**Background**

Builders of packaging, assembly and test machines want to replace air cylinders with a servo-driven electric rod cylinder that they can order from a catalogue and bolt in. The rear end pivots on the machine, and the rod drives a slide or a linkage. We expect to sell 600 a year.

**Goals**

- Stroke of 200 mm at up to 208 mm/s.
- Thrust of 1,700 N (170 kg) continuous and 3,600 N for short peaks, pushing and pulling.
- Linkages may load the rod with 1,000 N, parallel to it, at an 8 mm pin 44 mm above its axis.
- 1.5 million full cycles out and back at 1,700 N.
- The cylinder swings through at least 130 degrees on its mount.
- A fitter can renew the motor, and whatever links it to the cylinder, without opening the greased interior.
- Works cost under €900, with tooling for the whole product under €20,000.

**Constraints**

- At most 520 mm from pivot to rod face when retracted. Ahead of the pivot, at most 90 mm wide and 175 mm high without cable plugs.
- At most 6.5 kg.
- IP54, in dusty and splashed machine halls.
- Mount: four M5 screws on 44 x 18 mm. Rod face: 5/8-18 UNF female thread.
- Motor interface: NEMA 23 face (pilot 38.1 mm, four holes on a 66.7 mm circle, shaft 9.525 mm), since some customers fit their own motor.
- Electrical: 230 V three-phase servo drive, with 5 V RS-422 encoder and commutation signals. Existing cables end in bayonet plugs to MIL-DTL-26482, shell size 16, 8-way for power and 26-way for feedback.
- Limit switches for 4 mm C-slots, 2.8 mm wide, must work anywhere along the stroke.

# The design

**Getting 1,700 N from a small motor**

At 1,700 N and 208 mm/s the rod delivers 354 W. A frame 23 servo rated 0.8 N m at 5,000 rpm gives 419 W, so at most 15% may be lost on the way. That rules out a trapezoidal screw, at perhaps 40% efficiency. I take a 16 x 5 ball screw.

Driven directly, it gives 0.8 x 2π / 0.005 x 0.85 = 850 N, half of what is asked. With a 2:1 reduction it gives 1,700 N, and 2,500 rpm x 5 mm is 208 mm/s. Both ratings are reached together, with nothing over.

The nut is rated 9.5 kN, so its life at 1,700 N is (9.5/1.7)³ = 174 million turns. That is 870 km, or 2.2 million cycles. With the rod out and pushing, about 232 mm of screw stands between the bearings and the nut's middle. On a root of 13.4 mm, even with one end free, it buckles at about 15 kN, four times the peak.

**Where the motor goes**

In line, the bearing block, body and rod take 398 mm, the motor 142 and even a short rear mount 26. That is 566 mm before any coupling, against 520 allowed, and the thrust would pass through the motor. So the motor lies above the body, and a belt gives both the offset and the reduction. Pivot to rod face becomes 517 mm, with the long clevis that the swing needs.

The housings are 57 mm square, with M5 tie bolts at 44 mm pitch, and the belt must pass between the upper two. Pulleys of 16 and 32 teeth at 5 mm pitch would run the belt straight into them. AT3 pulleys of 20 and 40 teeth, with a 240 mm belt at 74.4 mm centres, pass with 0.8 mm between belt and case. The price is a wall of only 1 mm beside the upper bolt holes.

The belt pulls 0.8 N m / 9.55 mm = 84 N at the rating and 176 N at peak thrust. Nine teeth mesh on the small pulley. At an estimated 16 N per tooth and centimetre, 16 mm of belt bears 230 N.

The motor slides 3 mm in slots to tighten the belt. Its four M4 screws enter a steel nut plate inside the case. At 3 kN each and a friction of 0.15 they hold 1,800 N, against a belt pull of about 350 N.

**Taking thrust both ways**

Two 7201 angular contact bearings, back to back, hold the screw. A ring nut clamps their outer rings in the block; a spacer and lock nut clamp the inner ones. From the block the thrust goes through the belt case and its cover to a steel clevis, metal on metal. O-rings lie in grooves, so no rubber relaxes under the tie bolts. In pull, each tie bolt takes 900 N, or 63 MPa.

The tie bolts could run straight into the body, but then a belt change would release the bearing block. Instead, collar screws hold block to body and take the tie bolts in threads in their own heads. Clevis and cover come off, and the greased part stays shut.

The pivot is a 12.66 mm zinc-plated C45 pin in two bronze bushes, which see 3,600 / (2 x 15.9 x 12.7) = 8.9 MPa. With the pin 26 mm behind the clevis plate's front face, the belt case would touch a wide flat surface after about 105 degrees of swing. So the ears are 50 mm longer, and the pin lies 76 mm behind. The case then touches down 46 degrees from the surface (115 cos 46° − 76 sin 46° = 25 mm, the pin's height) and the clevis at 3 degrees on the other side, which leaves 131. The mount itself allows 201, until the ears meet the base.

**A rod that is pulled off its axis**

The linkage pin makes 1,000 N x 44 mm = 44 N m. A ball nut shouldn't carry that. A piston on the nut carries a 20 mm wear band, and an acetal sleeve guides the rod in the front cap. With the rod right out they are 84 mm apart, so each takes 524 N. The sleeve sees 524 / (28 x 14) = 1.3 MPa. The rod tilts about 1.2 mrad before both bear.

A 5/8-18 stud threaded into the lever block would carry this load alone: 44 N m on a 14.1 mm root gives ±160 MPa when the load reverses, and by the handbook figure for bolts the thread endures about ±50. So the block is bored plain, and an alloy steel cap screw clamps it against the rod end, at any angle. They meet on a ring of 26 x 16.2 mm, free of paint. To keep it shut against 44 N m and 1,000 N of pull takes 44,000 / 1,465 x 325 + 1,000 = 10.8 kN. Tightened to 95 N m, the screw gives about 30 kN. Paint under its head would creep and lose much of that, so its seat stays bare too. The ring then carries the bending, and the screw's thread sees only about ±15 MPa.

The rod is stainless tube, 28 x 23 mm. Its weakest section is the thread relief at 25.6 mm, with 99 mm² and 36 MPa at peak thrust. The offset load also bends it, which gives about 70 MPa there with the rod right out.

Something must also keep the nut from turning. Keys on the piston would share the side load, so a separate acetal guide floats on the carrier and slides in four keyways. It takes only the screw's torque, 3.4 N m at the peak.

**Shapes that 600 a year can pay for**

The body needs a 46 mm bore, keyways, screw ports and switch grooves along 323 mm. Cutting these in solid bar would be slow. One extrusion die gives them all, and 194 m of profile a year is enough to order. The bore is drawn to H9 and anodised.

The belt case is a deep box. A die-casting tool for it could use up the tooling budget, so I sand-cast it in A356 and mill the faces, seats and slots. The belt's neck must be milled too, since a raw casting can't hold its 0.8 mm gap and 1 mm wall. Flat covers and the nut plate are laser-cut. Block, cap and carrier are cut from 6061 bar; the cap's pilot and sleeve seat are made in one set-up, and so are the block's bearing seat and ring nut thread. Aluminium housings keep the mass down; clevis, base, pin and lever block are C45 steel.

**The motor and its wiring**

A complete bought motor would bring its own connectors. I buy stator and rotor as a kit and build the housing, so that the called-for sockets sit in a box on the rear shield. The frame is shrunk on the stator with 0.08 mm of interference. Warming by 130 K costs (23 − 12) x 10⁻⁶ x 48 x 130 = 0.07 mm, so it still grips, but with only 0.01 mm left. Ordinary tolerances on the two diameters would use that up, so a tighter fit has to be worked out.

A magnet on the shaft's end faces a sensor board, which sends RS-422 and commutation signals. The power leads are soldered with the socket held clear, and their slack coils in its well. The thermal switch's leads pass through a hole of their own, away from the phases. Earth goes to a screw in the rear shield.

**Assembly and service**

The motor is built first. The thrust bearings go into the block, then the screw with nut, piston, carrier and rod. The body slides over them, and the cap closes it. Case, motor, belt and large pulley follow; the belt is tightened before cover and clevis go on. Lever block, base and pin come last.

For a belt change I slacken the motor's screws and take off clevis, cover and large pulley. The screw is greased again through the breather's port, with the rod out.

**Check against the brief**

- Stroke: met, 200 mm, with 3 mm spare before the rubber bumper at each end.
- Speed: met, 208 mm/s at the motor's 5,000 rpm.
- Continuous thrust: to be tested. 1,700 N rests on 85% efficiency and has no margin; a shortfall would call for a stronger motor.
- Peak thrust: met by calculation, with 1.7 N m of the motor's 2.4. The drive must be set to 3,600 N, since full torque would give about 5,100 N.
- Offset load: met for a steady load, with about 70 MPa in the rod against a yield strength of about 200. Missed if it reverses every cycle: with the rod right out, its thread in the carrier then sees up to ±70 MPa, and ±35 when the load only comes and goes, but by the handbook figure for bolts endures about ±50, so it could break and let go of the load. How to relieve this thread is to be worked out before release; the model doesn't have it. Fatigue is to be tested there, in the lever block's joint and in the rod end's thread in the tube, which sees about ±40 MPa.
- Life: the ball screw meets it, with 2.2 million cycles. Thrust bearings, pivot bushes, belt, guide, wear band and sleeve are to be tested; the sleeve's 1.3 MPa at full speed is the doubtful one. That is 0.28 MPa m/s, where handbooks give dry acetal about 0.1, so the sleeve must become longer or of a better bearing material.
- Swing: met by calculation, 131 degrees on a wide flat surface, with 1 to spare.
- Size: met, 517 mm long, 80 wide and 154 high.
- Mass: estimated at 6.3 kg with the lever block, to be weighed.
- IP54: to be tested, with the cables plugged in. The slots for the motor's screws lie outside its O-ring, covered only by the flange, and are the likeliest leak. They need a non-setting sealant under the flange, which isn't specified yet.
- Mount, rod thread, motor face, cable sockets and supply: met as specified. The motor pulley needs a shouldered shaft with a 3 mm key and an M4 end thread, so a customer's plain shaft calls for another pulley, still to be designed.
- Limit switches: the grooves fit. Two magnets in the carrier serve the breather's side only, and switching is to be tested.
- Service: met; motor and belt come off with the body shut.
- Cost and tooling: not costed, so neither €900 nor €20,000 is shown to be kept; suppliers' quotes are needed. The sand casting, extrusions and laser-cut plates serve both limits.

There is no brake, and a ball screw runs back under load. Without current a hanging load falls, so such a machine needs its own brake or counterweight. Other side loads belong on the machine's guides.

design.py (build123d, millimetres) builds the pieces and their assembly, and ends with product, the parts list, where each made piece names the folder of its shop programs. Its other words: bodies: what moves as one, the first standing still; joins: how the copies of a body hold; joints: a tree, each at 0 in the pose drawn; holds_by: the pair that keeps a setting, or hand, or load; stops: copies that meet at the end of a range; couples: gears, screws, belts and cables; cables: drawn only; order: each copy with the way it comes from, and how far; show: about six seconds of the product at work; stands: false if it is held, hung or bolted down; mounted: what a wall, door or bench holds; yearly: how many are made in a year; spec: the ratings, loads, sizes and flows of such a product; drives: what moves each axis; tools: tool points with their payload; unit: two parts of one bought reducer or screw. Part 1 of 2:

FILE: design.py
"""EC2 electric rod cylinder: parallel servo motor, 2:1 belt, 16 x 5 ball screw, 200 stroke, rear pivot.

Pieces that lie along the rod are built with z along the rod, y up and x across.
Places named *_X count along the rod from the rear face of the belt case.
"""
import math

from build123d import *


UP = (Align.CENTER, Align.CENTER, Align.MIN)
DOWN = (Align.CENTER, Align.CENTER, Align.MAX)
LEAD_IN = 0.5  # chamfer on seats, pilots and shaft ends
COARSE = {2.5: 0.45, 3: 0.5, 4: 0.7, 5: 0.8, 6: 1.0}  # metric pitches
CLEAR = {2.5: 2.9, 3: 3.4, 4: 4.5, 5: 5.5, 6: 6.6}  # clearance holes
SINK_D = 6.8  # 90 degree countersink for ISO 10642 M3

# The frame and its tie bolts
FRAME, FRAME_R = 57, 4
AXIS_Z = 28.6  # the screw's axis over the floor
TIE_PITCH = 44
TIES = [(x * TIE_PITCH / 2, y * TIE_PITCH / 2) for x, y in ((1, 1), (-1, 1), (-1, -1), (1, -1))]
# The housings bolt together metal on metal; O-rings in grooves seal them
BODY_SEAL, CASE_SEAL, CORD, CORD_GROOVE_W, CORD_GROOVE_DEPTH = 52, 45, 1, 1.5, 0.8  # the rings' bores and cord
GASKET_T, GASKET_GAP = 0.5, 0.4  # under the motor's end cover and sockets, as cut and as squeezed
STROKE, EXTENDED = 200, 12

# Pivot base, pin and clevis
BASE_W, BASE_L, BASE_T, BASE_H = 31, 57, 9.5, 25.4
BASE_TILT, BASE_STOP = -10.4, -10.8  # between the base's sole and the rod, drawn hanging at its stop; where the clevis's ears meet the base
BASE_HOLES = [(x * 9, y * 22) for x in (-1, 1) for y in (-1, 1)]
BASE_SINK_D, BASE_SINK = 9.5, 5.4  # the clevis swings over the heads of four ISO 4762 M5
LUG_W, LUG_R = 32, 12.7
PIVOT_BUSH = (12.7, 15.875, 15.875)  # bore, seat, length of a 1/2 x 5/8 x 5/8 inch bronze bush
BUSH_GRIP = 0.04  # the bushes are sold so much over size, inside and out; pressing closes the bore to size
PIN_BORE, PIN_D, PIN_L, PIN_END = 12.7, 12.66, 72, 0.8
E_CLIP_D, E_CLIP_OD, E_CLIP_T, PIN_GROOVE_W = 10, 20, 1.2, 1.3  # DIN 6799 size 10
PIN_GROOVE_Z = FRAME / 2 + 0.15
CLEVIS_T, PIVOT_BACK, EAR_R, EAR_GAP = 10, 76, 12.7, 32.6  # long ears, so that the belt case clears a flat surface through 131 degrees
DOWELS = [(-23, -15), (23, 15)]  # they put the pin on the screw's axis, and lie opposite, so the clevis pulls off straight
DOWEL_D, DOWEL_L, DOWEL_IN, DOWEL_SEAT, DOWEL_SLIP, DOWEL_DEPTH = 3, 16, 6, 2.98, 3.03, 8  # ISO 8734

# Belt case and cover
CASE_L, CASE_W, CASE_TOP = 42, 80, 115
CASE_WAIST, CASE_SHOULDER = 26, 32.5  # the heights between which it widens
CASE_INSIDE_R = 6.5  # inside corners
CASE_FLOOR = 6  # the wall toward the motor
ROOM_R, ROOM_LEAN, ROOM_RUN = 22, 11, 26  # room round the large pulley, and its neck between the tie bolts
ROOM = [(34, 47), (34, 100), (23, 111)]  # half of the belt's room above the neck
CASE_RIM, REBATE_R, COVER_T, COVER_PLAY = 2, 2.6, 3, 0.4
COVER_PROUD = 0.3  # the clevis bears through the cover on the case's ledge, clear of the thin rim
COVER_TAP, BLOCK_TAP = 8, 11  # depths of the threads
COVER_SCREWS = [(x * 32, y) for x in (-1, 1) for y in (39.5, 107)]
CASE_SCREWS = [(-11, 24.5), (11, 24.5)]  # into the bearing block
CASE_BORE = 42  # for the block's pilot
BELT_TAKE_UP, PILOT_PLAY = 3, 0.3  # the motor slides so far to tighten the belt
# The motor's screws go into a steel plate that slides on the case's floor under two shoulder screws
NUT_PLATE_W, NUT_PLATE_H, NUT_PLATE_T, NUT_PLATE_R, NUT_PLATE_WINDOW = 64, 57, 4, 6, 38
KEEPERS, KEEPER_SLOT = [(-26.5, 0), (26.5, 0)], 4.4  # from the motor's axis
KEEPER_D, KEEPER_L, KEEPER_THREAD, KEEPER_HEAD_D, KEEPER_HEAD_L = 4, 5, 4, 6, 3

# Belt drive, AT3
CENTRES = 74.4
BELT_PITCH, BELT_W, BELT_TEETH, BELT_LAND, BELT_BACK = 3, 16, 80, 0.2, 0.6  # land and back count from the pitch line
BELT_TOOTH = [(-1.25, 0), (-0.75, 1.1), (0.75, 1.1), (1.25, 0)]  # along the belt, depth
PULLEY_GAP = [(0.2, 1.4), (-1.15, 0.8), (-1.15, -0.8), (0.2, -1.4)]  # out from the tips' circle, along it
MOTOR_TEETH, SCREW_TEETH = 20, 40
PULLEY_X, PULLEY_FACE, PULLEY_FLANGE = 10, 17, 1
MOTOR_HUB_D, MOTOR_HUB_L, MOTOR_HUB_FLATS, SCREW_HUB_D, SCREW_HUB_L = 16, 9, 14, 20, 1
PULLEY_HOLE, PULLEY_HOLE_PCD, PULLEY_HOLE_DEPTH = 4, 25, 6  # a pin spanner holds the pulley while its screw is turned
KEY_W, KEY_L, KEY_SUNK, KEYWAY_DEPTH = 3, 16, 1.8, 1.4  # DIN 6885

# Bearing block
BLOCK_L = 22
BLOCK_PILOT_D, BLOCK_PILOT_L = 41.95, 7.5
THRUST_BEARING = (12, 32, 10)  # 7201
THRUST_Z, BLOCK_BORE = 1, 24  # where the pair begins; the bore of its shoulder
RING_TAP_Z, RING_CORE_Z = 1.5, 4  # the ring nut's thread and core hole end here
RING_THREAD, RING_PITCH, RING_L, RING_NOSE_D, RING_NOSE_L, RING_BORE = 35, 1.5, 8.5, 31.5, 2.5, 22  # the nose clamps the bearings before the thread reaches its run-out
RING_HOLE, RING_HOLE_PCD, RING_HOLE_DEPTH = 3, 27.5, 3.5  # for a pin spanner
SPACER_D, SPACER_BORE, SPACER_L, SPACER_EDGE = 17, 12.05, 7.5, 0.3
LOCK_NUT_AF, LOCK_NUT_L = 18, 6  # ISO 4035 M12 x 1
# Collar screws hold the block on the body and take the tie bolts in their heads, so the belt is changed with the cylinder shut
COLLAR_HEAD_D, COLLAR_HEAD_L, COLLAR_SHANK, COLLAR_RUN_OUT, COLLAR_SINK = 10, 18, 18, 2.5, 18.5
COLLAR_KEY, COLLAR_KEY_DEPTH, COLLAR_PILOT_D, COLLAR_PILOT, COLLAR_TAP = 6, 3.8, 6.1, 4.8, 13.5
SPIGOT_L, SPIGOT_D, SPIGOT_PLAY = 3, 45.9, 0.15  # the keyed pilots in the body's ends, and the play of their keys
SPIGOT_FLATS, SPIGOT_FILLET = 43, 1.6  # flats beside the keys make room for the cutter's corner
BUMPER_D, BUMPER_T, BUMPER_SUNK, BUMPER_PLAY, FRONT_BUMPER_BORE = 40, 4, 1, 0.2, 29

# Body
BODY_L, BODY_W, BODY_R = 323, 56.5, 5
PANEL_W, PANEL_DEPTH = 16.6, 0.8
GROOVE_AT, GROOVE_MOUTH, GROOVE_D, GROOVE_DEPTH = 14.7, 3.1, 4.2, 2.7  # 4 mm C-slots; limit switches 2.8 wide drop in from the side
NOTCH_AT, NOTCH_R = 20.6, 1.3
BODY_BORE, WAY_W, WAY_R, WAY_FILLET, WAY_CORNER = 46, 8, 25.5, 0.5, 0.6  # a cylinder profile, its bore drawn to H9, with four keyways on the diagonals
PORT_D, BODY_TAP = 4.2, 17  # extruded ports, drilled out and tapped M6 at both ends
BREATHER_Z, NPT_D, NPT_PITCH = 24, 10.24, 0.941  # 1/8 NPT, drawn and tapped without its taper
BREATHER_AF, BREATHER_HEAD, BREATHER_SHANK, BREATHER_IN = 11.1, 5.5, 6.7, 4

# Front cap
CAP_L = 22
CAP_SINK_D, CAP_SINK_DEPTH = 10.5, 6.5  # for the screws' heads
SLEEVE_SEAT, SLEEVE_D, SLEEVE_BORE, SLEEVE_L = 32, 32.06, 28.16, 15  # the seat closes the bore to 28.1
BEAD_D, BEAD_Z, BEAD_L = 32.8, 2, 2  # the sleeve snaps into a groove by this bead
BEAD_GROOVE_D, BEAD_GROOVE_Z, BEAD_GROOVE_W = 33.1, 1.8, 2.5  # from the sleeve's rear end
CAP_BORE = 29
WIPER_D, WIPER_W, WIPER_Z, WIPER_MOUTH = 36, 5, 15.5, 33.5  # groove for a 28 x 36 wiper
SEAL_GRIP = 0.2  # wiper and shaft seal are so much over their seats

# Ball screw, nut and carrier
SCREW_D, LEAD, SCREW_L, BALL_D = 16, 5, 310, 3.175
JOURNAL_L, JOURNAL_THREAD = 35, 10
DRIVE_D, DRIVE_L = 10, 18.6
TIP_D, TIP_L, TIP_GUIDE_D, TIP_GUIDE_BORE, TIP_GUIDE_L = 10, 13, 22.6, 10.1, 10
TIP_VENT_D, TIP_VENT_PCD = 3, 16.6  # the rod breathes through the tip guide and the carrier's vent
TIP_KEY, TIP_KEY_DEPTH = 5, 5  # a hexagon socket holds the screw while its lock nut is tightened
TIP_CLIP = (9.6, 1, 1.8, 3.3, 1.5)  # DIN 471 10: groove, thickness, width, lug, plier hole
NUT_D, NUT_L, NOSE_THREAD, NOSE_PITCH, NOSE_L = 32.5, 45, 26, 1.5, 12
# The piston sits on the nut; its wear band and the rod's sleeve, 84 apart with the rod right out, take side loads off nut and keys
PISTON_D, PISTON_L, PISTON_WEB, PISTON_BORE, PISTON_HOLE = 44.6, 24.5, 3, 32.55, 26.5
BAND_BORE, BAND_D, BAND_W, BAND_GAP, BAND_GROOVE_W = 42.9, 45.9, 20, 2, 20.2
BAND_GROOVE_Z = (PISTON_L - BAND_GROOVE_W) / 2
CARRIER_D, CARRIER_L, CARRIER_HEAD, CARRIER_BORE = 44, 57, 24.2, 18
CARRIER_SEAT, CARRIER_FLATS, CARRIER_CORNER = 35, 32, 3.2
VENT_D, VENT_Z = 4, 30
NOSE_TAP, NOSE_CORE, SET_SCREW_Z = 12, 15, 5
SOCKET_L, SOCKET_PILOT, SOCKET_PILOT_D, SOCKET_TAP = 22, 4, 28.05, 20  # the rod's socket in the carrier
# A magnet lies under each groove of the breather's side, both with north toward the rod's end
MAGNET_D, MAGNET_L, MAGNET_SEAT, MAGNET_SUNK, MAGNET_R, MAGNET_TURN = 5, 5, 5.1, 12, 18.2, 30
MAGNETS = [(-MAGNET_R * math.cos(a), MAGNET_R * math.sin(a)) for a in map(math.radians, (-MAGNET_TURN, MAGNET_TURN))]
GUIDE_D, GUIDE_L, GUIDE_PLAY, GUIDE_FILLET, GUIDE_FIT = 41, 24, 0.15, 2.6, 0.08  # its keys take only the screw's torque
GUIDE_Z = (CARRIER_HEAD - GUIDE_L) / 2  # it floats between the piston and the carrier's head

# Rod and its fittings
ROD_D, ROD_L = 28, 263
ROD_BORE, ROD_THREAD, ROD_PITCH, ROD_ROOT = 23, 27, 1, 25.6
ROD_NOSE, ROD_RELIEF, ROD_SHOULDER = 3, 2, 18.5
END_THREAD, END_SPIGOT, END_ROOT, END_TAP = 24, 15, 22.6, 18
END_L, END_FLATS, END_FLAT_Z, END_FLAT_L, END_TURN = 21.5, 22.2, 2.5, 11, 20
UNF_D, UNF_PITCH, UNF_CORE, UNF_TAP, UNF_DRILL = 15.875, 1.411, 14.5, 19, 23  # 5/8-18 UNF
LEVER_SCREW_L, LEVER_BORE = 38.1, 16.2  # the screw clamps the lever block on the rod end's whole face, so that preload carries the bending
LEVER_L, LEVER_BOSS, LEVER_W, LEVER_TOP, LEVER_R = 22, 27, 18, 54, 4
LEVER_STEP, LEVER_CHINE, LEVER_KEEL = 13, 13.5, 15  # where the arm begins; the underside falls from its ends to a ridge
EYE_Y, EYE_BUSH = 44, (8, 12, 16)

# Motor; places named *_Z count from the face of its flange
MOTOR_W, MOTOR_FLAT, MOTOR_FLANGE, MOTOR_FLANGE_R = 57.7, 36, 7, 3
MOTOR_PILOT_D, MOTOR_PILOT_L, MOTOR_PCD, MOTOR_HOLE = 38.1, 2.3, 66.7, 5.1  # NEMA 23 face
MOTOR_BOLTS = [(MOTOR_PCD / 2 * math.cos(a), MOTOR_PCD / 2 * math.sin(a)) for a in map(math.radians, (45, 135, 225, 315))]
FRAME_Z, SHIELD_Z, END_COVER_Z, END_COVER_T = 22, 72, 138.5, 3
FLUTE_R, FLUTE_AT, FLUTE_END, FLUTE_BEND, FLUTE_SWEEP = 8, 37, 44, 70, 20
BOX_W, BOX_TOP = 33, 39.3
MOTOR_TIES = [(x * 24.5, y * 13) for x, y in ((1, 1), (-1, 1), (-1, -1), (1, -1))]
MOTOR_TIE_SINK_D, MOTOR_TIE_SINK, MOTOR_PORT = 6, 3.5, 3.6
STATOR_SEAT, STATOR_D, STATOR_BORE, STATOR_L, WINDING_L = 48, 48.08, 27, 44, 8  # a shrink fit that still grips at 150 C
ROTOR_D, ROTOR_BORE, ROTOR_L = 26, 14, 46
SHIELD_SPIGOT_D, SHIELD_SPIGOT_L, WINDING_ROOM, SHIELD_BORE = 47.95, 2.5, 45, 18
FRONT_BEARING, FRONT_BEARING_Z, FRONT_ROOM_Z = (12, 28, 8), 6, 14.5  # 6001
REAR_BEARING, REAR_BEARING_Z, REAR_ROOM_Z = (10, 26, 8), 83, 82  # 6000
SEAL, SEAL_Z = (12, 22, 7), -2
WAVE_H = 1.4  # the wave washer stands 3.18 free and presses with 40 N at this height
SHAFT_D, SHAFT_OUT, SHAFT_KEY_Z, SHAFT_TAP = 9.525, 30.7, -15, 9
SHOULDER_D, SHOULDER_Z, SHOULDER_TAPER = 11.4, -5, 2.5  # the pulley stops here, and the seal is led on
COLLAR_D, ROTOR_Z, ROTOR_SEAT, TAIL_D, TAIL_Z, SHAFT_END = 16, 24, 13.96, 9, 92, 99
ENCODER_ROOM, ENCODER_ROOM_Z = 46, 95
TARGET_D, TARGET_T, TARGET_SEAT, TARGET_SUNK = 6, 2.5, 6.05, 1.5  # the encoder's magnet
HOLDER_L, HOLDER_SPIGOT_L = 4, 1.3  # brass, so that the steel shaft doesn't short the magnet's field
BOARD_D, BOARD_T, BOARD_HOLE, STANDOFF_L = 43, 1.6, 2.7, 12
BOARD_FLAT, THERMAL_R, THERMAL_TURN, THERMAL_HOLE = 16, 18, 225, 4  # the thermal switch's leads have a way of their own, far from the phases
THERMAL_AT = (THERMAL_R * math.cos(math.radians(THERMAL_TURN)), THERMAL_R * math.sin(math.radians(THERMAL_TURN)))
BOARD_POSTS = [(17, 0), (-17, 0), (0, -17)]
HEADER_AT, HEADER, HEADER_FLOOR = (0, -7), (20.1, 6, 5.6), 1.5  # Harwin Datamate L-Tek, 2 x 8 ways
THERMAL_HEADER_AT, THERMAL_HEADER = (8.5, -13.3), (8.1, 4, 5.6)  # the same with 2 ways
MOTOR_TIE_TAP, END_COVER_TAP, POST_TAP, EARTH_TAP, PLUG_TAP = 13, 8, 7, 7.5, 8  # depths of the threads
EARTH_AT, THERMAL_D, THERMAL_L = (-12.4, 12.4), 6, 3.5

# Sockets: MIL-DTL-26482 box-mount receptacles, shell size 16
POWER_Z, FEEDBACK_Z = 89, 122
PLUG_FLANGE, PLUG_FLANGE_T, PLUG_HOLES, PLUG_HOLE, PLUG_D, PLUG_H = 31, 1.6, 24.6, 3.05, 25.4, 11.6
PLUG_BACK_D, PLUG_BACK_L, PLUG_CUPS, PLUG_WELL, PLUG_WELL_Y = 24.1, 7, 3, 24.5, 17
PLUG_SCREWS = [(x * PLUG_HOLES / 2, z + y * PLUG_HOLES / 2) for z in (POWER_Z, FEEDBACK_Z) for x in (-1, 1) for y in (-1, 1)]

# Places along the rod
CLEVIS_X = -COVER_PROUD
LEDGE_X = CLEVIS_X + COVER_T
FLOOR_X = CASE_L - CASE_FLOOR
MOTOR_X = BLOCK_X = CASE_L
BODY_X = BLOCK_X + BLOCK_L
CAP_X = BODY_X + BODY_L
SCREW_X = BLOCK_X + THRUST_Z + 2 * THRUST_BEARING[2]
REAR_STOP_X = BLOCK_X + BLOCK_L + SPIGOT_L - BUMPER_SUNK + BUMPER_T
FRONT_STOP_X = CAP_X - SPIGOT_L + BUMPER_SUNK - BUMPER_T
OVERTRAVEL = (FRONT_STOP_X - REAR_STOP_X - NUT_L - PISTON_WEB - CARRIER_L - STROKE) / 2
NUT_X = REAR_STOP_X + OVERTRAVEL + EXTENDED
CARRIER_X = NUT_X + NUT_L + PISTON_WEB
PISTON_X = CARRIER_X - PISTON_L
ROD_X = CARRIER_X + CARRIER_L - SOCKET_L
END_X = ROD_X + ROD_L
LEVER_X = END_X + END_L


# ---------------------------------------------------------------- shared features and outlines

def level(z):
    return Plane.XY.offset(z)


def facing(origin, way):
    """A place on a face whose outward normal is way."""
    return Location(Plane(origin=origin, z_dir=way))


def on_face(points, z, way=1):
    return Locations(*[facing((x, y, z), (0, 0, way)) for x, y in points])


def drill_depth(d, depth):
    return depth + 3 * COARSE[d]


def blind_hole(d, depth):
    Cylinder(d / 2, depth, align=DOWN, mode=Mode.SUBTRACT)


def tapped_hole(d, depth):
    blind_hole(d, depth)
    blind_hole(d - COARSE[d], drill_depth(d, depth))


def seat(d, depth):
    """A bore with a lead-in."""
    blind_hole(d, depth)
    Cone(d / 2, d / 2 + LEAD_IN, LEAD_IN, align=DOWN, mode=Mode.SUBTRACT)


def spigot(d, length):
    """A round pilot with a lead-in."""
    add(turned([(0, 0), (d, 0), (d, length - LEAD_IN), (d - 2 * LEAD_IN, length), (0, length)]))


def cord_groove(bore):
    """The groove for an O-ring in a face."""
    add(Pos(0, 0, -CORD_GROOVE_DEPTH) * ring(bore + CORD - CORD_GROOVE_W, bore + CORD + CORD_GROOVE_W, CORD_GROOVE_DEPTH), mode=Mode.SUBTRACT)


def keyseat(d, z):
    """The seat of a round-ended key, on the +y side of a shaft."""
    with BuildSketch(Plane.XZ.offset(KEY_SUNK - d / 2)) as slot:
        with Locations((0, z)):
            SlotOverall(KEY_L, KEY_W, rotation=90)
    return slot.sketch


def half_section(points):
    """The face to revolve, from (diameter, z) corners."""
    with BuildSketch(Plane.XZ) as section:
        with BuildLine():
            Polyline(*[(d / 2, z) for d, z in points], close=True)
        make_face()
    return section.sketch


def mirrored(half):
    return half + [(-x, y) for x, y in reversed(half)]


def frame_outline():
    with BuildSketch() as outline:
        RectangleRounded(FRAME, FRAME, FRAME_R)
    return outline.sketch


def case_outline(inset=0.0, corner=FRAME_R):
    half = [(FRAME / 2, -FRAME / 2), (FRAME / 2, CASE_WAIST), (CASE_W / 2, CASE_SHOULDER), (CASE_W / 2, CASE_TOP)]
    with BuildSketch() as outline:
        Polygon(*mirrored(half), align=None)
        if inset:
            offset(amount=-inset, kind=Kind.INTERSECTION)
        waist = outline.vertices().group_by(Axis.Y)[1]
        outer = [v for v in outline.vertices() if v not in waist]
        fillet(waist, CASE_INSIDE_R + inset)
        fillet([v for v in outline.vertices() if any((v.center() - o.center()).length < 1e-6 for o in outer)], corner)
    return outline.sketch


def belt_room():
    neck = [tuple(Vector(ROOM_R, run).rotate(Axis.Z, ROOM_LEAN))[:2] for run in (0, ROOM_RUN)]
    corners = mirrored(neck + ROOM)
    with BuildSketch() as room:
        with BuildLine() as rim:
            FilletPolyline(*corners, radius=CASE_INSIDE_R)
            ThreePointArc(corners[-1], (0, -ROOM_R), corners[0])
        make_face(rim.edges())
    return room.sketch


def keyed_bore(play=0.0, core=BODY_BORE, root=WAY_FILLET):
    """The body's bore with its four keyways, or what slides in it: the keys' flanks have play a side."""
    with BuildSketch() as bore:
        Circle(core / 2 - 2 * play)
        for turn in (45, 135):
            RectangleRounded(2 * (WAY_R - 2 * play), WAY_W - 2 * play, WAY_CORNER - play, rotation=turn)
        fillet([v for v in bore.vertices() if abs(math.hypot(v.X, v.Y) - core / 2 + 2 * play) < 1e-4 and min(abs(v.X), abs(v.Y)) > 1], root + play)
    return bore.sketch


def keyed_pilot():
    """What stands in the body's end: the round centres it, and the keys clock it."""
    with BuildSketch() as pilot:
        Circle(SPIGOT_D / 2)
        Rectangle(SPIGOT_FLATS, SPIGOT_FLATS, rotation=45, mode=Mode.INTERSECT)
        for turn in (45, 135):
            RectangleRounded(2 * (WAY_R - 2 * SPIGOT_PLAY), WAY_W - 2 * SPIGOT_PLAY, WAY_CORNER, rotation=turn)
        fillet([v for v in pilot.vertices() if math.hypot(v.X, v.Y) < SPIGOT_D / 2 - 0.1], SPIGOT_FILLET)
    return pilot.sketch


def body_section():
    edge = BODY_W / 2
    with BuildSketch() as side:  # what is cut from each of the four sides
        Polygon(*mirrored([(PANEL_W / 2, edge - PANEL_DEPTH), (PANEL_W / 2 + 2 * PANEL_DEPTH, edge + PANEL_DEPTH)]), align=None)
        with Locations((-GROOVE_AT, edge - GROOVE_DEPTH), (GROOVE_AT, edge - GROOVE_DEPTH)):
            Circle(GROOVE_D / 2)
            Rectangle(GROOVE_MOUTH, 2 * GROOVE_DEPTH, align=(Align.CENTER, Align.MIN))
        with Locations((-NOTCH_AT, edge), (NOTCH_AT, edge)):
            Circle(NOTCH_R)
    with BuildSketch() as section:
        RectangleRounded(BODY_W, BODY_W, BODY_R)
        with PolarLocations(0, 4):
            add(side.sketch, mode=Mode.SUBTRACT)
        lips = [v for v in section.vertices() if max(abs(v.X), abs(v.Y)) > edge - 1e-4 and min(abs(v.X), abs(v.Y)) < edge - BODY_R - 0.1]
        fillet(lips, 0.6)
        add(keyed_bore(), mode=Mode.SUBTRACT)
        with Locations(*TIES):
            Circle(PORT_D / 2, mode=Mode.SUBTRACT)
    return section.sketch


def double_flat(play=0.0):
    """The carrier's seat for the guide."""
    with BuildSketch() as outline:
        Circle(CARRIER_SEAT / 2 + play)
        Rectangle(2 * CARRIER_SEAT, CARRIER_FLATS + 2 * play, mode=Mode.INTERSECT)
        fillet([v for v in outline.vertices() if abs(v.Y) > 1], CARRIER_CORNER + play)
    return outline.sketch


def guide_outline():
    return keyed_bore(GUIDE_PLAY, GUIDE_D, GUIDE_FILLET)


def motor_outline(fluted=False):
    with BuildSketch() as outline:
        Rectangle(MOTOR_W, MOTOR_W)
        chamfer(outline.vertices(), (MOTOR_W - MOTOR_FLAT) / 2)
        fillet(outline.vertices(), 1)
        if fluted:
            with PolarLocations(FLUTE_AT, 4, start_angle=45):
                Circle(FLUTE_R, mode=Mode.SUBTRACT)
    return outline.sketch


def flange_outline():
    with BuildSketch() as outline:
        RectangleRounded(MOTOR_W, MOTOR_W, MOTOR_FLANGE_R)
    return outline.sketch


def shield_outline():
    with BuildSketch() as outline:
        add(motor_outline())
        RectangleRounded(BOX_W, BOX_TOP, 1, align=(Align.CENTER, Align.MIN))
        fillet([v for v in outline.vertices() if abs(abs(v.X) - BOX_W / 2) + abs(v.Y - MOTOR_W / 2) < 1e-4], 0.5)
    return outline.sketch


def socket_flange():
    with BuildSketch() as outline:
        RectangleRounded(PLUG_FLANGE, PLUG_FLANGE, 3)
        with GridLocations(PLUG_HOLES, PLUG_HOLES, 2, 2):
            Circle(PLUG_HOLE / 2, mode=Mode.SUBTRACT)
    return outline.sketch


def plate(outline, thickness, holes=(), sinks=()):
    """A flat piece; holes are (diameter, places), sinks are countersunk from z = 0."""
    with BuildPart() as flat:
        extrude(outline, amount=thickness)
        for d, places in holes:
            with Locations(*places):
                Hole(d / 2)
        if sinks:
            with on_face(sinks, 0, -1):
                CounterSinkHole(CLEAR[3] / 2, SINK_D / 2, counter_sink_angle=90)
    return flat.part


def ring(bore, outside, length, edge=0.0):
    with BuildPart() as part:
        Cylinder(outside / 2, length, align=UP)
        Hole(bore / 2)
        if edge:
            chamfer(part.edges().filter_by(GeomType.CIRCLE), edge)
    return part.part


def turned(points):
    with BuildPart() as part:
        revolve(half_section(points), Axis.Z)
    return part.part


# ---------------------------------------------------------------- the rear mount

def make_pivot_base():
    """z = 0 is the sole; the pin lies along y."""
    with BuildPart() as base:
        Box(BASE_W, BASE_L, BASE_T, align=UP)
        with BuildSketch(Plane.XZ):
            Rectangle(2 * LUG_R, BASE_H, align=(Align.CENTER, Align.MIN))
            with Locations((0, BASE_H)):
                Circle(LUG_R)
        extrude(amount=LUG_W / 2, both=True)
        with Locations(*[facing((0, s * LUG_W / 2, BASE_H), (0, s, 0)) for s in (-1, 1)]):
            seat(PIVOT_BUSH[1], LUG_W)
        with on_face(BASE_HOLES, BASE_T):
            CounterBoreHole(CLEAR[5] / 2, BASE_SINK_D / 2, BASE_SINK)
    return base.part


def make_clevis():
    """z = 0 bears on the belt cover."""
    with BuildPart() as clevis:
        extrude(frame_outline(), amount=-CLEVIS_T)
        with BuildSketch(Plane.YZ.offset(EAR_GAP / 2)):
            Rectangle(2 * EAR_R, PIVOT_BACK, align=(Align.CENTER, Align.MAX))
            with Locations((0, -PIVOT_BACK)):
                Circle(EAR_R)
        mirror(extrude(amount=(FRAME - EAR_GAP) / 2), Plane.YZ)
        with Locations(*[facing((s * FRAME / 2, 0, -PIVOT_BACK), (s, 0, 0)) for s in (-1, 1)]):
            seat(PIN_BORE, FRAME / 2)
        with on_face(TIES, 0):
            blind_hole(CLEAR[5], CLEVIS_T)
        with on_face(DOWELS, 0):
            blind_hole(DOWEL_SEAT, CLEVIS_T)
    return clevis.part


def make_pivot_pin():
    with BuildPart() as pin:
        Cylinder(PIN_D / 2, PIN_L)
        chamfer(pin.edges().filter_by(GeomType.CIRCLE), PIN_END)
        with BuildSketch(level(PIN_GROOVE_Z), level(-PIN_GROOVE_Z - PIN_GROOVE_W)):
            Circle(PIN_D)
            Circle(E_CLIP_D / 2, mode=Mode.SUBTRACT)
        extrude(amount=PIN_GROOVE_W, mode=Mode.SUBTRACT)
    return pin.part


# ---------------------------------------------------------------- housings

def motor_slots(length, width, places):
    with BuildSketch() as slots:
        with Locations(*[(x, y + CENTRES) for x, y in places]):
            SlotOverall(length, width, rotation=90)
    return slots.sketch


def pilot_slot():
    return motor_slots(MOTOR_PILOT_D + PILOT_PLAY + BELT_TAKE_UP, MOTOR_PILOT_D + PILOT_PLAY, [(0, 0)])


def bolt_slots():
    return motor_slots(CLEAR[4] + BELT_TAKE_UP, CLEAR[4], MOTOR_BOLTS)


def rebate_outline(play=0.0):
    return case_outline(CASE_RIM + play, REBATE_R - play)


def make_belt_case():
    with BuildPart() as case:
        extrude(case_outline(), amount=CASE_L)
        extrude(belt_room(), amount=FLOOR_X, dir=(0, 0, 1), mode=Mode.SUBTRACT)
        extrude(rebate_outline(), amount=LEDGE_X, mode=Mode.SUBTRACT)
        extrude(pilot_slot(), amount=CASE_L, mode=Mode.SUBTRACT)
        extrude(bolt_slots(), amount=CASE_L, mode=Mode.SUBTRACT)
        with Locations((0, 0, CASE_L)):
            seat(CASE_BORE, CASE_FLOOR)
        with on_face([(0, 0), (0, CENTRES)], CASE_L):
            cord_groove(CASE_SEAL)
        with on_face([(x, y + CENTRES) for x, y in KEEPERS], CASE_L):
            blind_hole(3, CASE_FLOOR)
        with Locations(*TIES):
            Hole(CLEAR[5] / 2)
        with Locations(*CASE_SCREWS):
            Hole(CLEAR[4] / 2)
        with on_face(COVER_SCREWS, LEDGE_X, -1):
            tapped_hole(3, COVER_TAP)
        with on_face(DOWELS, LEDGE_X, -1):
            blind_hole(DOWEL_SLIP, DOWEL_DEPTH)
            blind_hole(DOWEL_D - 0.1, DOWEL_DEPTH + 1)
    return case.part


def make_belt_cover():
    """It lies on the case's ledge, metal on metal, with a film of non-setting sealant."""
    return plate(rebate_outline(COVER_PLAY), COVER_T, [(CLEAR[5], TIES), (CLEAR[3], DOWELS)], COVER_SCREWS)


def nut_plate_outline():
    with BuildSketch() as outline:
        RectangleRounded(NUT_PLATE_W, NUT_PLATE_H, NUT_PLATE_R)
        Circle(NUT_PLATE_WINDOW / 2, mode=Mode.SUBTRACT)
        Rectangle(NUT_PLATE_WINDOW, NUT_PLATE_H, align=(Align.CENTER, Align.MAX), mode=Mode.SUBTRACT)
        with Locations(*KEEPERS):
            SlotOverall(KEEPER_SLOT + BELT_TAKE_UP, KEEPER_SLOT, rotation=90, mode=Mode.SUBTRACT)
    return outline.sketch


def make_nut_plate():
    return plate(nut_plate_outline(), NUT_PLATE_T, [(4, MOTOR_BOLTS)])


def keyed_spigot(z, way):
    """The pilot that centres and clocks a housing in the body, with the seal's groove and the recess for a bumper."""
    extrude(Pos(0, 0, z) * keyed_pilot(), amount=SPIGOT_L, dir=(0, 0, way))
    with on_face([(0, 0)], z, way):
        cord_groove(BODY_SEAL)
    with on_face([(0, 0)], z + way * SPIGOT_L, way):
        blind_hole(BUMPER_D + BUMPER_PLAY, BUMPER_SUNK)


def make_bearing_block():
    with BuildPart() as block:
        extrude(frame_outline(), amount=BLOCK_L)
        with on_face([(0, 0)], 0, -1):
            spigot(BLOCK_PILOT_D, BLOCK_PILOT_L)
        keyed_spigot(BLOCK_L, 1)
        Hole(BLOCK_BORE / 2)
        with on_face([(0, 0)], -BLOCK_PILOT_L, -1):
            blind_hole(RING_THREAD, BLOCK_PILOT_L + RING_TAP_Z)
            blind_hole(RING_THREAD - RING_PITCH, BLOCK_PILOT_L + RING_CORE_Z)
        with on_face([(0, 0)], RING_CORE_Z, -1):
            seat(THRUST_BEARING[1], THRUST_Z + 2 * THRUST_BEARING[2] - RING_CORE_Z)
        with on_face(TIES, 0, -1):
            CounterBoreHole(CLEAR[6] / 2, CAP_SINK_D / 2, COLLAR_SINK)
        with on_face(CASE_SCREWS, 0, -1):
            tapped_hole(4, BLOCK_TAP)
    return block.part


def collar_screw_profile():
    return [(5, -COLLAR_SHANK), (6, LEAD_IN - COLLAR_SHANK), (6, 0), (COLLAR_HEAD_D, 0), (COLLAR_HEAD_D, COLLAR_HEAD_L - LEAD_IN), (COLLAR_HEAD_D - 1, COLLAR_HEAD_L)]


def make_collar_screw():
    """M6, with M5 under the socket in its head; z = 0 bears on the block."""
    with BuildPart() as screw:
        revolve(half_section([(0, -COLLAR_SHANK), *collar_screw_profile(), (0, COLLAR_HEAD_L)]), Axis.Z)
        with Locations((0, 0, COLLAR_HEAD_L)):
            blind_hole(COLLAR_PILOT_D, COLLAR_PILOT)
            tapped_hole(5, COLLAR_TAP)
        with BuildSketch(level(COLLAR_HEAD_L)):
            RegularPolygon(COLLAR_KEY / 2, 6, major_radius=False)
        extrude(amount=-COLLAR_KEY_DEPTH, mode=Mode.SUBTRACT)
    return screw.part


def make_body():
    with BuildPart() as body:
        extrude(body_section(), amount=BODY_L)
        for end, way in ((0, -1), (BODY_L, 1)):
            with on_face(TIES, end, way):
                tapped_hole(6, BODY_TAP)
        with Locations(facing((-BODY_W / 2, 0, BREATHER_Z), (-1, 0, 0))):
            blind_hole(NPT_D, BODY_W / 4)
    return body.part


def make_front_cap():
    with BuildPart() as cap:
        extrude(frame_outline(), amount=CAP_L)
        keyed_spigot(0, -1)
        Hole(CAP_BORE / 2)
        with on_face([(0, 0)], BUMPER_SUNK - SPIGOT_L, -1):
            seat(SLEEVE_SEAT, SLEEVE_L)
        with on_face([(0, 0)], BUMPER_SUNK - SPIGOT_L + BEAD_GROOVE_Z, -1):
            blind_hole(BEAD_GROOVE_D, BEAD_GROOVE_W)
        with Locations((0, 0, WIPER_Z + WIPER_W)):
            blind_hole(WIPER_D, WIPER_W)
        with Locations((0, 0, CAP_L)):
            seat(WIPER_MOUTH, CAP_L - WIPER_Z)
        with on_face(TIES, CAP_L):
            CounterBoreHole(CLEAR[6] / 2, CAP_SINK_D / 2, CAP_SINK_DEPTH)
    return cap.part


def make_end_gasket():
    return plate(motor_outline(), GASKET_T, [(ENCODER_ROOM, [(0, 0)]), (CLEAR[3], MOTOR_TIES)])


def make_socket_gasket():
    return plate(socket_flange(), GASKET_T, [(PLUG_WELL, [(0, 0)])])


def make_rear_bumper():
    return ring(BLOCK_BORE, BUMPER_D, BUMPER_T)


def make_front_bumper():
    return ring(FRONT_BUMPER_BORE, BUMPER_D, BUMPER_T)


def sleeve_profile():
    return [(SLEEVE_D, 0), (SLEEVE_D, BEAD_Z), (BEAD_D, BEAD_Z), (BEAD_D, BEAD_Z + LEAD_IN), (SLEEVE_D, BEAD_Z + BEAD_L), (SLEEVE_D, SLEEVE_L - LEAD_IN), (SLEEVE_D - 1, SLEEVE_L)]


def make_rod_sleeve():
    return turned([(SLEEVE_BORE, LEAD_IN), (SLEEVE_BORE + 1, 0), *sleeve_profile(), (SLEEVE_BORE + 1, SLEEVE_L), (SLEEVE_BORE, SLEEVE_L - LEAD_IN)])


# ---------------------------------------------------------------- on the screw

def ring_nut_profile():
    nose = RING_L - RING_NOSE_L
    return [(RING_THREAD - 1, 0), (RING_THREAD, LEAD_IN), (RING_THREAD, nose - LEAD_IN), (RING_THREAD - 1, nose), (RING_NOSE_D, nose), (RING_NOSE_D, RING_L)]


def make_ring_nut():
    with BuildPart() as nut:
        revolve(half_section([(RING_BORE, 0), *ring_nut_profile(), (RING_BORE, RING_L)]), Axis.Z)
        with PolarLocations(RING_HOLE_PCD / 2, 4):
            Cylinder(RING_HOLE / 2, RING_HOLE_DEPTH, align=UP, mode=Mode.SUBTRACT)
    return nut.part


def make_spacer():
    return ring(SPACER_BORE, SPACER_D, SPACER_L, SPACER_EDGE)


def make_tip_guide():
    with BuildPart() as guide:
        add(ring(TIP_GUIDE_BORE, TIP_GUIDE_D, TIP_GUIDE_L, LEAD_IN))
        with PolarLocations(TIP_VENT_PCD / 2, 4):
            Hole(TIP_VENT_D / 2)
    return guide.part


# ---------------------------------------------------------------- the rod

def piston_profile():
    return [(PISTON_D - 1, 0), (PISTON_D, LEAD_IN), (PISTON_D, PISTON_L - LEAD_IN), (PISTON_D - 1, PISTON_L)]


def piston_bore():
    web = PISTON_L - PISTON_WEB
    return [(PISTON_BORE + 1, 0), (PISTON_BORE, LEAD_IN), (PISTON_BORE, web), (PISTON_HOLE, web), (PISTON_HOLE, PISTON_L)]


def make_piston():
    """A cup on the ball nut; the carrier clamps its web on the nut's shoulder."""
    with BuildPart() as piston:
        revolve(half_section([*piston_profile(), *reversed(piston_bore())]), Axis.Z)
        with BuildSketch(level(BAND_GROOVE_Z)):
            Circle(PISTON_D)
            Circle(BAND_BORE / 2, mode=Mode.SUBTRACT)
        extrude(amount=BAND_GROOVE_W, mode=Mode.SUBTRACT)
    return piston.part


def carrier_profile():
    return [(CARRIER_SEAT - 1, 0), (CARRIER_SEAT, LEAD_IN), (CARRIER_SEAT, CARRIER_HEAD), (CARRIER_D - 1, CARRIER_HEAD),
            (CARRIER_D, CARRIER_HEAD + LEAD_IN), (CARRIER_D, CARRIER_L - LEAD_IN), (CARRIER_D - 1, CARRIER_L)]


def make_carrier():
    with BuildPart() as carrier:
        revolve(half_section([(0, 0), *carrier_profile(), (0, CARRIER_L)]), Axis.Z)
        with BuildSketch():
            Circle(CARRIER_D)
            add(double_flat(), mode=Mode.SUBTRACT)
        extrude(amount=CARRIER_HEAD, mode=Mode.SUBTRACT)
        Hole(CARRIER_BORE / 2)
        with on_face([(0, 0)], 0, -1):
            blind_hole(NOSE_THREAD, NOSE_TAP)
            blind_hole(NOSE_THREAD - NOSE_PITCH, NOSE_CORE)
        with Locations((0, 0, CARRIER_L)):
            seat(SOCKET_PILOT_D, SOCKET_PILOT)
            blind_hole(ROD_THREAD, SOCKET_TAP)
            blind_hole(ROD_THREAD - ROD_PITCH, SOCKET_L)
        with on_face(MAGNETS, CARRIER_L):
            blind_hole(MAGNET_SEAT, MAGNET_SUNK)
        with Locations(facing((-CARRIER_D / 2, 0, SET_SCREW_Z), (-1, 0, 0))):
            blind_hole(4, CARRIER_D / 2)
        with Locations(facing((-CARRIER_D / 2, 0, VENT_Z), (-1, 0, 0))):
            blind_hole(VENT_D, CARRIER_D / 2)
    return carrier.part


def make_guide():
    with BuildPart() as guide:
        with BuildSketch():
            add(guide_outline())
            add(double_flat(GUIDE_FIT), mode=Mode.SUBTRACT)
        extrude(amount=GUIDE_L)
        with Locations(facing((-GUIDE_D / 2, 0, SET_SCREW_Z - GUIDE_Z), (-1, 0, 0))):
            blind_hole(CLEAR[4], GUIDE_D / 2)
    return guide.part


def rod_profile():
    run = (ROD_THREAD - ROD_ROOT) / 2
    relief = ROD_SHOULDER - ROD_RELIEF
    return [(ROD_ROOT, 0), (ROD_ROOT, ROD_NOSE), (ROD_THREAD, ROD_NOSE + run), (ROD_THREAD, relief), (ROD_ROOT, relief), (ROD_ROOT, ROD_SHOULDER),
            (ROD_D - 1, ROD_SHOULDER), (ROD_D, ROD_SHOULDER + LEAD_IN), (ROD_D, ROD_L - LEAD_IN), (ROD_D - 1, ROD_L)]


def make_rod_tube():
    with BuildPart() as rod:
        revolve(half_section([(ROD_BORE, 0), *rod_profile(), (ROD_BORE, ROD_L)]), Axis.Z)
        with Locations((0, 0, ROD_L)):
            blind_hole(END_THREAD, END_TAP)
    return rod.part


def rod_end_profile():
    run = (END_THREAD - END_ROOT) / 2
    return [(END_ROOT, -END_SPIGOT), (END_THREAD, run - END_SPIGOT), (END_THREAD, -ROD_RELIEF), (END_ROOT, -ROD_RELIEF), (END_ROOT, 0),
            (ROD_D, 0), (ROD_D, END_L - 1), (ROD_D - 2, END_L)]


def make_rod_end():
    """z = 0 bears on the tube's end."""
    with BuildPart() as end:
        revolve(half_section([(0, -END_SPIGOT), *rod_end_profile(), (0, END_L)]), Axis.Z)
        with BuildSketch(level(END_FLAT_Z)):
            Circle(ROD_D)
            Rectangle(END_FLATS, END_FLATS, mode=Mode.SUBTRACT)
        extrude(amount=END_FLAT_L, mode=Mode.SUBTRACT)
        with Locations((0, 0, END_L)):
            blind_hole(UNF_D, UNF_TAP)
            blind_hole(UNF_CORE, UNF_DRILL)
    return end.part


def lever_side():
    """The lever block's outline square to its eye."""
    with BuildSketch(Plane.YZ) as side:
        Polygon((-LEVER_CHINE, LEVER_L), (-LEVER_KEEL, LEVER_L / 2), (-LEVER_CHINE, 0), (LEVER_TOP, 0), (LEVER_TOP, LEVER_L), align=None)
        fillet(side.vertices().sort_by(Axis.X)[0], 2 * LEVER_R)
    return side.sketch


def make_lever_block():
    with BuildPart() as lever:
        extrude(lever_side(), amount=LEVER_BOSS / 2, both=True)
        with Locations(*[(s * (LEVER_W + LEVER_BOSS) / 2, LEVER_STEP, 0) for s in (-1, 1)]):
            Box(LEVER_BOSS, LEVER_TOP, LEVER_L, align=(Align.CENTER, Align.MIN, Align.MIN), mode=Mode.SUBTRACT)
        fillet(lever.edges().filter_by(Axis.Z).group_by(Axis.Y)[-1], LEVER_R)
        Hole(LEVER_BORE / 2)
        with Locations(*[facing((s * LEVER_W / 2, EYE_Y, LEVER_L / 2), (s, 0, 0)) for s in (-1, 1)]):
            seat(EYE_BUSH[1], LEVER_W)
    return lever.part


# ---------------------------------------------------------------- the motor

def make_motor_flange():
    with BuildPart() as flange:
        extrude(flange_outline(), amount=MOTOR_FLANGE)
        extrude(motor_outline(fluted=True), amount=FRAME_Z)
        with on_face([(0, 0)], 0, -1):
            spigot(MOTOR_PILOT_D, MOTOR_PILOT_L)
        with Locations((0, 0, FRAME_Z)):
            spigot(SHIELD_SPIGOT_D, SHIELD_SPIGOT_L)
        with Locations((0, 0, FRAME_Z + SHIELD_SPIGOT_L)):
            blind_hole(WINDING_ROOM, FRAME_Z + SHIELD_SPIGOT_L - FRONT_ROOM_Z)
        with Locations((0, 0, FRONT_ROOM_Z)):
            seat(FRONT_BEARING[1], FRONT_ROOM_Z - FRONT_BEARING_Z)
        with on_face([(0, 0)], -MOTOR_PILOT_L, -1):
            seat(SEAL[1], FRAME_Z)
        with Locations(*MOTOR_BOLTS):
            Hole(MOTOR_HOLE / 2)
        with on_face(MOTOR_TIES, 0, -1):
            CounterBoreHole(CLEAR[3] / 2, MOTOR_TIE_SINK_D / 2, MOTOR_TIE_SINK)
    return flange.part


def make_motor_frame():
    length, straight = SHIELD_Z - FRAME_Z, FLUTE_END - FRAME_Z
    with BuildPart() as flute:  # it runs straight, then curves out of the corner
        with BuildLine(Plane.XZ):
            Line((FLUTE_AT, -1), (FLUTE_AT, straight))
            JernArc((FLUTE_AT, straight), (0, 1), FLUTE_BEND, -FLUTE_SWEEP)
        with BuildSketch(level(-1)):
            with Locations((FLUTE_AT, 0)):
                Circle(FLUTE_R)
        sweep()
    with BuildPart() as frame:
        extrude(motor_outline(), amount=length)
        with PolarLocations(0, 4, start_angle=45):
            add(flute.part, mode=Mode.SUBTRACT)
        with Locations(facing((0, 0, 0), (0, 0, -1)), (0, 0, length)):
            seat(STATOR_SEAT, length)
        with Locations(*MOTOR_TIES):
            Hole(MOTOR_PORT / 2)
    return frame.part


def make_rear_shield():
    """Its z counts from the motor's flange, like the shaft's."""
    front = SHIELD_Z - SHIELD_SPIGOT_L
    with BuildPart() as shield:
        extrude(Pos(0, 0, SHIELD_Z) * shield_outline(), amount=END_COVER_Z - SHIELD_Z)
        with on_face([(0, 0)], SHIELD_Z, -1):
            spigot(SHIELD_SPIGOT_D, SHIELD_SPIGOT_L)
        with on_face([(0, 0)], front, -1):
            blind_hole(WINDING_ROOM, REAR_ROOM_Z - front)
            blind_hole(SHIELD_BORE, END_COVER_Z - front)
        with on_face([(0, 0)], REAR_ROOM_Z, -1):
            seat(REAR_BEARING[1], REAR_BEARING_Z + REAR_BEARING[2] + WAVE_H - REAR_ROOM_Z)
        with Locations((0, 0, END_COVER_Z)):
            blind_hole(ENCODER_ROOM, END_COVER_Z - ENCODER_ROOM_Z)
        with Locations(facing((*THERMAL_AT, REAR_ROOM_Z), (0, 0, -1)), (*THERMAL_AT, ENCODER_ROOM_Z)):
            seat(THERMAL_HOLE, ENCODER_ROOM_Z - REAR_ROOM_Z)
        with Locations(*[facing((0, BOX_TOP, z), (0, 1, 0)) for z in (POWER_Z, FEEDBACK_Z)]):
            seat(PLUG_WELL, BOX_TOP - PLUG_WELL_Y)
        with Locations(*[facing((x, BOX_TOP, z), (0, 1, 0)) for x, z in PLUG_SCREWS]):
            tapped_hole(2.5, PLUG_TAP)
        with on_face(MOTOR_TIES, SHIELD_Z, -1):
            tapped_hole(3, MOTOR_TIE_TAP)
        with on_face(MOTOR_TIES, END_COVER_Z):
            tapped_hole(3, END_COVER_TAP)
        with on_face(BOARD_POSTS, ENCODER_ROOM_Z):
            tapped_hole(2.5, POST_TAP)
        with on_face([EARTH_AT], ENCODER_ROOM_Z):
            tapped_hole(3, EARTH_TAP)
    return shield.part


def make_end_cover():
    return plate(motor_outline(), END_COVER_T, sinks=MOTOR_TIES)


def shaft_profile():
    front, rear, c = FRONT_BEARING[0], REAR_BEARING[0], LEAD_IN
    collar = FRONT_BEARING_Z + FRONT_BEARING[2]
    return [(SHAFT_D - 1, -SHAFT_OUT), (SHAFT_D, c - SHAFT_OUT), (SHAFT_D, SHOULDER_Z), (SHOULDER_D, SHOULDER_Z), (front, SHOULDER_Z + SHOULDER_TAPER), (front, collar),
            (COLLAR_D, collar), (COLLAR_D, ROTOR_Z), (ROTOR_SEAT, ROTOR_Z), (ROTOR_SEAT, REAR_BEARING_Z - c), (ROTOR_SEAT - 1, REAR_BEARING_Z),
            (rear, REAR_BEARING_Z), (rear, TAIL_Z - c), (TAIL_D, TAIL_Z), (TAIL_D, SHAFT_END)]


def make_motor_shaft():
    with BuildPart() as shaft:
        revolve(half_section([(0, -SHAFT_OUT), *shaft_profile(), (0, SHAFT_END)]), Axis.Z)
        extrude(keyseat(SHAFT_D, SHAFT_KEY_Z), amount=KEY_W, dir=(0, 1, 0), mode=Mode.SUBTRACT)
        with on_face([(0, 0)], -SHAFT_OUT, -1):
            tapped_hole(4, SHAFT_TAP)
        with Locations((0, 0, SHAFT_END)):
            blind_hole(TARGET_SEAT, TARGET_SUNK)
    return shaft.part


def holder_profile():
    return [(TARGET_D - 0.6, -HOLDER_SPIGOT_L), (TARGET_D, 0.3 - HOLDER_SPIGOT_L), (TARGET_D, 0), (TAIL_D, 0), (TAIL_D, HOLDER_L)]


def make_magnet_holder():
    """z = 0 bears on the shaft's end."""
    with BuildPart() as holder:
        revolve(half_section([(0, -HOLDER_SPIGOT_L), *holder_profile(), (0, HOLDER_L)]), Axis.Z)
        with Locations((0, 0, HOLDER_L)):
            blind_hole(TARGET_SEAT, TARGET_SUNK)
    return holder.part


def board_outline():
    with BuildSketch() as outline:
        Circle(BOARD_D / 2)
        with PolarLocations(BOARD_FLAT, 1, start_angle=THERMAL_TURN):  # the thermal switch's leads pass here
            Rectangle(BOARD_D, BOARD_D, align=(Align.MIN, Align.CENTER), mode=Mode.SUBTRACT)
    return outline.sketch


def make_encoder_board():
    return plate(board_outline(), BOARD_T, [(BOARD_HOLE, BOARD_POSTS)])


# ---------------------------------------------------------------- bought parts

def make_cap_screw(d, length):
    head, key = {2.5: (4.5, 2), 3: (5.5, 2.5), 4: (7, 3), 5: (8.5, 4), 6: (10, 5), UNF_D: (23.8, 12.7)}[d]
    with BuildPart() as screw:
        revolve(half_section([(0, -length), (0.8 * d, -length), (d, 0.1 * d - length), (d, 0), (head, 0), (head, 0.9 * d), (head - 0.2 * d, d), (0, d)]), Axis.Z)
        with BuildSketch(level(d)):
            RegularPolygon(key / 2, 6, major_radius=False)
        extrude(amount=-0.55 * d, mode=Mode.SUBTRACT)
    return screw.part

def make_sunk_screw(length):
    """ISO 10642 M3."""
    with BuildPart() as screw:
        revolve(half_section([(0, -length), (2.4, -length), (3, 0.3 - length), (3, -1.86), (6.72, 0), (0, 0)]), Axis.Z)
        with BuildSketch():
            RegularPolygon(1, 6, major_radius=False)
        extrude(amount=-1.3, mode=Mode.SUBTRACT)
    return screw.part


def make_set_screw(d, length, key):
    with BuildPart() as screw:
        revolve(half_section([(0, -length), (0.8 * d, -length), (d, 0.1 * d - length), (d, 0), (0, 0)]), Axis.Z)
        with BuildSketch():
            RegularPolygon(key / 2, 6, major_radius=False)
        extrude(amount=-0.6 * d, mode=Mode.SUBTRACT)
    return screw.part


def make_shoulder_screw():
    """M3; z = 0 is the shoulder's end."""
    top = KEEPER_L + KEEPER_HEAD_L
    with BuildPart() as screw:
        revolve(half_section([(0, -KEEPER_THREAD), (2.4, -KEEPER_THREAD), (3, 0.3 - KEEPER_THREAD), (3, -1), (2.2, -1), (2.2, 0), (KEEPER_D, 0), (KEEPER_D, KEEPER_L),
                              (KEEPER_HEAD_D, KEEPER_L), (KEEPER_HEAD_D, top - 0.3), (KEEPER_HEAD_D - 0.6, top), (0, top)]), Axis.Z)
        with BuildSketch(level(top)):
            RegularPolygon(1, 6, major_radius=False)
        extrude(amount=-2, mode=Mode.SUBTRACT)
    return screw.part


def make_hex_nut(d, flats, length):
    corners, cut = flats / math.cos(math.pi / 6), 0.045 * flats
    with BuildPart() as nut:
        with BuildSketch():
            RegularPolygon(flats / 2, 6, major_radius=False)
        extrude(amount=length)
        revolve(half_section([(d, 0), (flats - 0.2, 0), (corners + 0.2, cut), (corners + 0.2, length - cut), (flats - 0.2, length), (d, length)]), Axis.Z, mode=Mode.INTERSECT)
    return nut.part


def make_bush(bore, outside, length):
    return ring(bore + BUSH_GRIP, outside + BUSH_GRIP, length, 0.4)


def make_o_ring(bore):
    with BuildPart() as seal:
        Torus((bore + CORD) / 2, CORD / 2)
    return seal.part


def make_wear_band():
    with BuildPart() as band:
        add(ring(BAND_BORE, BAND_D, BAND_W, 0.4))
        Box(BAND_D, BAND_GAP, BAND_W, align=(Align.MIN, Align.CENTER, Align.MIN), mode=Mode.SUBTRACT)
    return band.part


def make_circlip(groove, thickness, width, lug, hole):
    inner, gap = groove / 2, 2 * hole
    with BuildPart() as clip:
        with BuildSketch():
            with Locations((0, 0.2 * width)):
                Circle(inner + 0.8 * width)
            with Locations((0, -0.6 * inner)):
                Rectangle(3 * gap, inner + lug, align=(Align.CENTER, Align.MAX))
            Circle(inner + lug, mode=Mode.INTERSECT)
            Circle(inner, mode=Mode.SUBTRACT)
            Rectangle(0.8 * gap, 2 * groove, align=(Align.CENTER, Align.MAX), mode=Mode.SUBTRACT)
            down = math.sqrt((inner + lug - hole) ** 2 - (0.9 * gap) ** 2)
            with Locations((-0.9 * gap, -down), (0.9 * gap, -down)):
                Circle(hole / 2, mode=Mode.SUBTRACT)
        extrude(amount=thickness)
    return clip.part


def make_e_clip():
    with BuildPart() as clip:
        with BuildSketch():
            Circle(E_CLIP_OD / 2)
            Circle(E_CLIP_D / 2, mode=Mode.SUBTRACT)
            Polygon(*mirrored([(0.47 * E_CLIP_D, -E_CLIP_OD), (0.42 * E_CLIP_D, 0)]), align=None, mode=Mode.SUBTRACT)
        extrude(amount=E_CLIP_T)
    return clip.part


def make_inner_ring(bore, outside, width):
    pitch, ball = (bore + outside) / 4, 0.15 * (outside - bore)
    with BuildPart() as inner:
        add(ring(bore, 2 * pitch - 1.2 * ball, width, 0.3))
        with Locations((0, 0, width / 2)):
            Torus(pitch, ball + 0.02, mode=Mode.SUBTRACT)
    return inner.part


def make_sealed_ring(bore, outside, width):
    """The outer ring of a sealed bearing, with the room of its balls and seals."""
    pitch, ball = (bore + outside) / 4, 0.15 * (outside - bore)
    with BuildPart() as outer:
        add(ring(2 * pitch + 1.2 * ball, outside, width, 0.3))
        with Locations((0, 0, 0.5)):
            add(ring(2 * pitch - 1.2 * ball + 0.2, outside - 1, width - 1))
        with Locations((0, 0, width / 2)):
            Torus(pitch, ball)
    return outer.part


def make_ball_screw():
    """z = 0 is the shoulder that seats on the thrust bearings."""
    journal, end, tip = THRUST_BEARING[0], -JOURNAL_L - DRIVE_L, SCREW_L + TIP_L
    groove = SCREW_L + TIP_GUIDE_L + 0.1
    track = Helix(LEAD, LEAD, SCREW_D / 2 + 0.3)
    with BuildPart() as turn:  # one turn of the ball track
        with BuildSketch(Plane(origin=track @ 0, x_dir=(1, 0, 0), z_dir=(0, 1, 0))):
            Circle(BALL_D / 2)
        sweep(path=track, is_frenet=True)
    with BuildPart() as screw:
        revolve(half_section([(0, end), (DRIVE_D - 1, end), (DRIVE_D, end + LEAD_IN), (DRIVE_D, -JOURNAL_L), (journal, -JOURNAL_L), (journal, 0), (SCREW_D, 0),
                              (SCREW_D, SCREW_L), (TIP_D, SCREW_L), (TIP_D, groove), (TIP_CLIP[0], groove), (TIP_CLIP[0], groove + TIP_CLIP[1] + 0.1),
                              (TIP_D, groove + TIP_CLIP[1] + 0.1), (TIP_D, tip - LEAD_IN), (TIP_D - 1, tip), (0, tip)]), Axis.Z)
        with Locations(*[(0, 0, k * LEAD) for k in range(1, SCREW_L // LEAD - 1)]):
            add(turn.part, mode=Mode.SUBTRACT)
        extrude(keyseat(DRIVE_D, end + DRIVE_L / 2), amount=KEY_W, dir=(0, 1, 0), mode=Mode.SUBTRACT)
        with on_face([(0, 0)], end, -1):
            tapped_hole(4, 11)
        with BuildSketch(level(tip)):
            RegularPolygon(TIP_KEY / 2, 6, major_radius=False)
        extrude(amount=-TIP_KEY_DEPTH, mode=Mode.SUBTRACT)
    return screw.part


def make_ball_nut():
    bore, tip = SCREW_D + 0.1, NUT_L + NOSE_L
    with BuildPart() as nut:
        revolve(half_section([(bore, 1), (22, 1), (22, 0), (NUT_D - 1, 0), (NUT_D, LEAD_IN), (NUT_D, NUT_L - LEAD_IN), (NUT_D - 1, NUT_L), (NOSE_THREAD - 2.3, NUT_L), (NOSE_THREAD - 2.3, NUT_L + 2),
                              (NOSE_THREAD, NUT_L + 2), (NOSE_THREAD, tip - 1), (NOSE_THREAD - 2, tip), (bore, tip)]), Axis.Z)
        for k in range(3):  # windows of the ball returns
            with BuildSketch(Plane.XZ.rotated((0, 0, 120 * k)).offset(NUT_D / 2)):
                with Locations((0, 12 + k * 2 * LEAD)):
                    SlotOverall(13, 7, rotation=45)
            extrude(amount=-2, mode=Mode.SUBTRACT)
    return nut.part


def make_key():
    with BuildPart() as key:
        with BuildSketch(Plane.XZ):
            SlotOverall(KEY_L, KEY_W, rotation=90)
        extrude(amount=-KEY_W)
    return key.part


def pitch_radius(teeth):
    return teeth * BELT_PITCH / (2 * math.pi)


def pulley_teeth(teeth):
    tip = pitch_radius(teeth) - BELT_LAND
    with BuildSketch() as wheel:
        Circle(tip)
        with PolarLocations(tip, teeth):
            Polygon(*PULLEY_GAP, align=None, mode=Mode.SUBTRACT)
    return wheel.sketch


def keyed_hole(d):
    Hole(d / 2)
    Box(KEY_W, d / 2 + KEYWAY_DEPTH, 4 * PULLEY_FACE, align=(Align.CENTER, Align.MIN, Align.CENTER), mode=Mode.SUBTRACT)
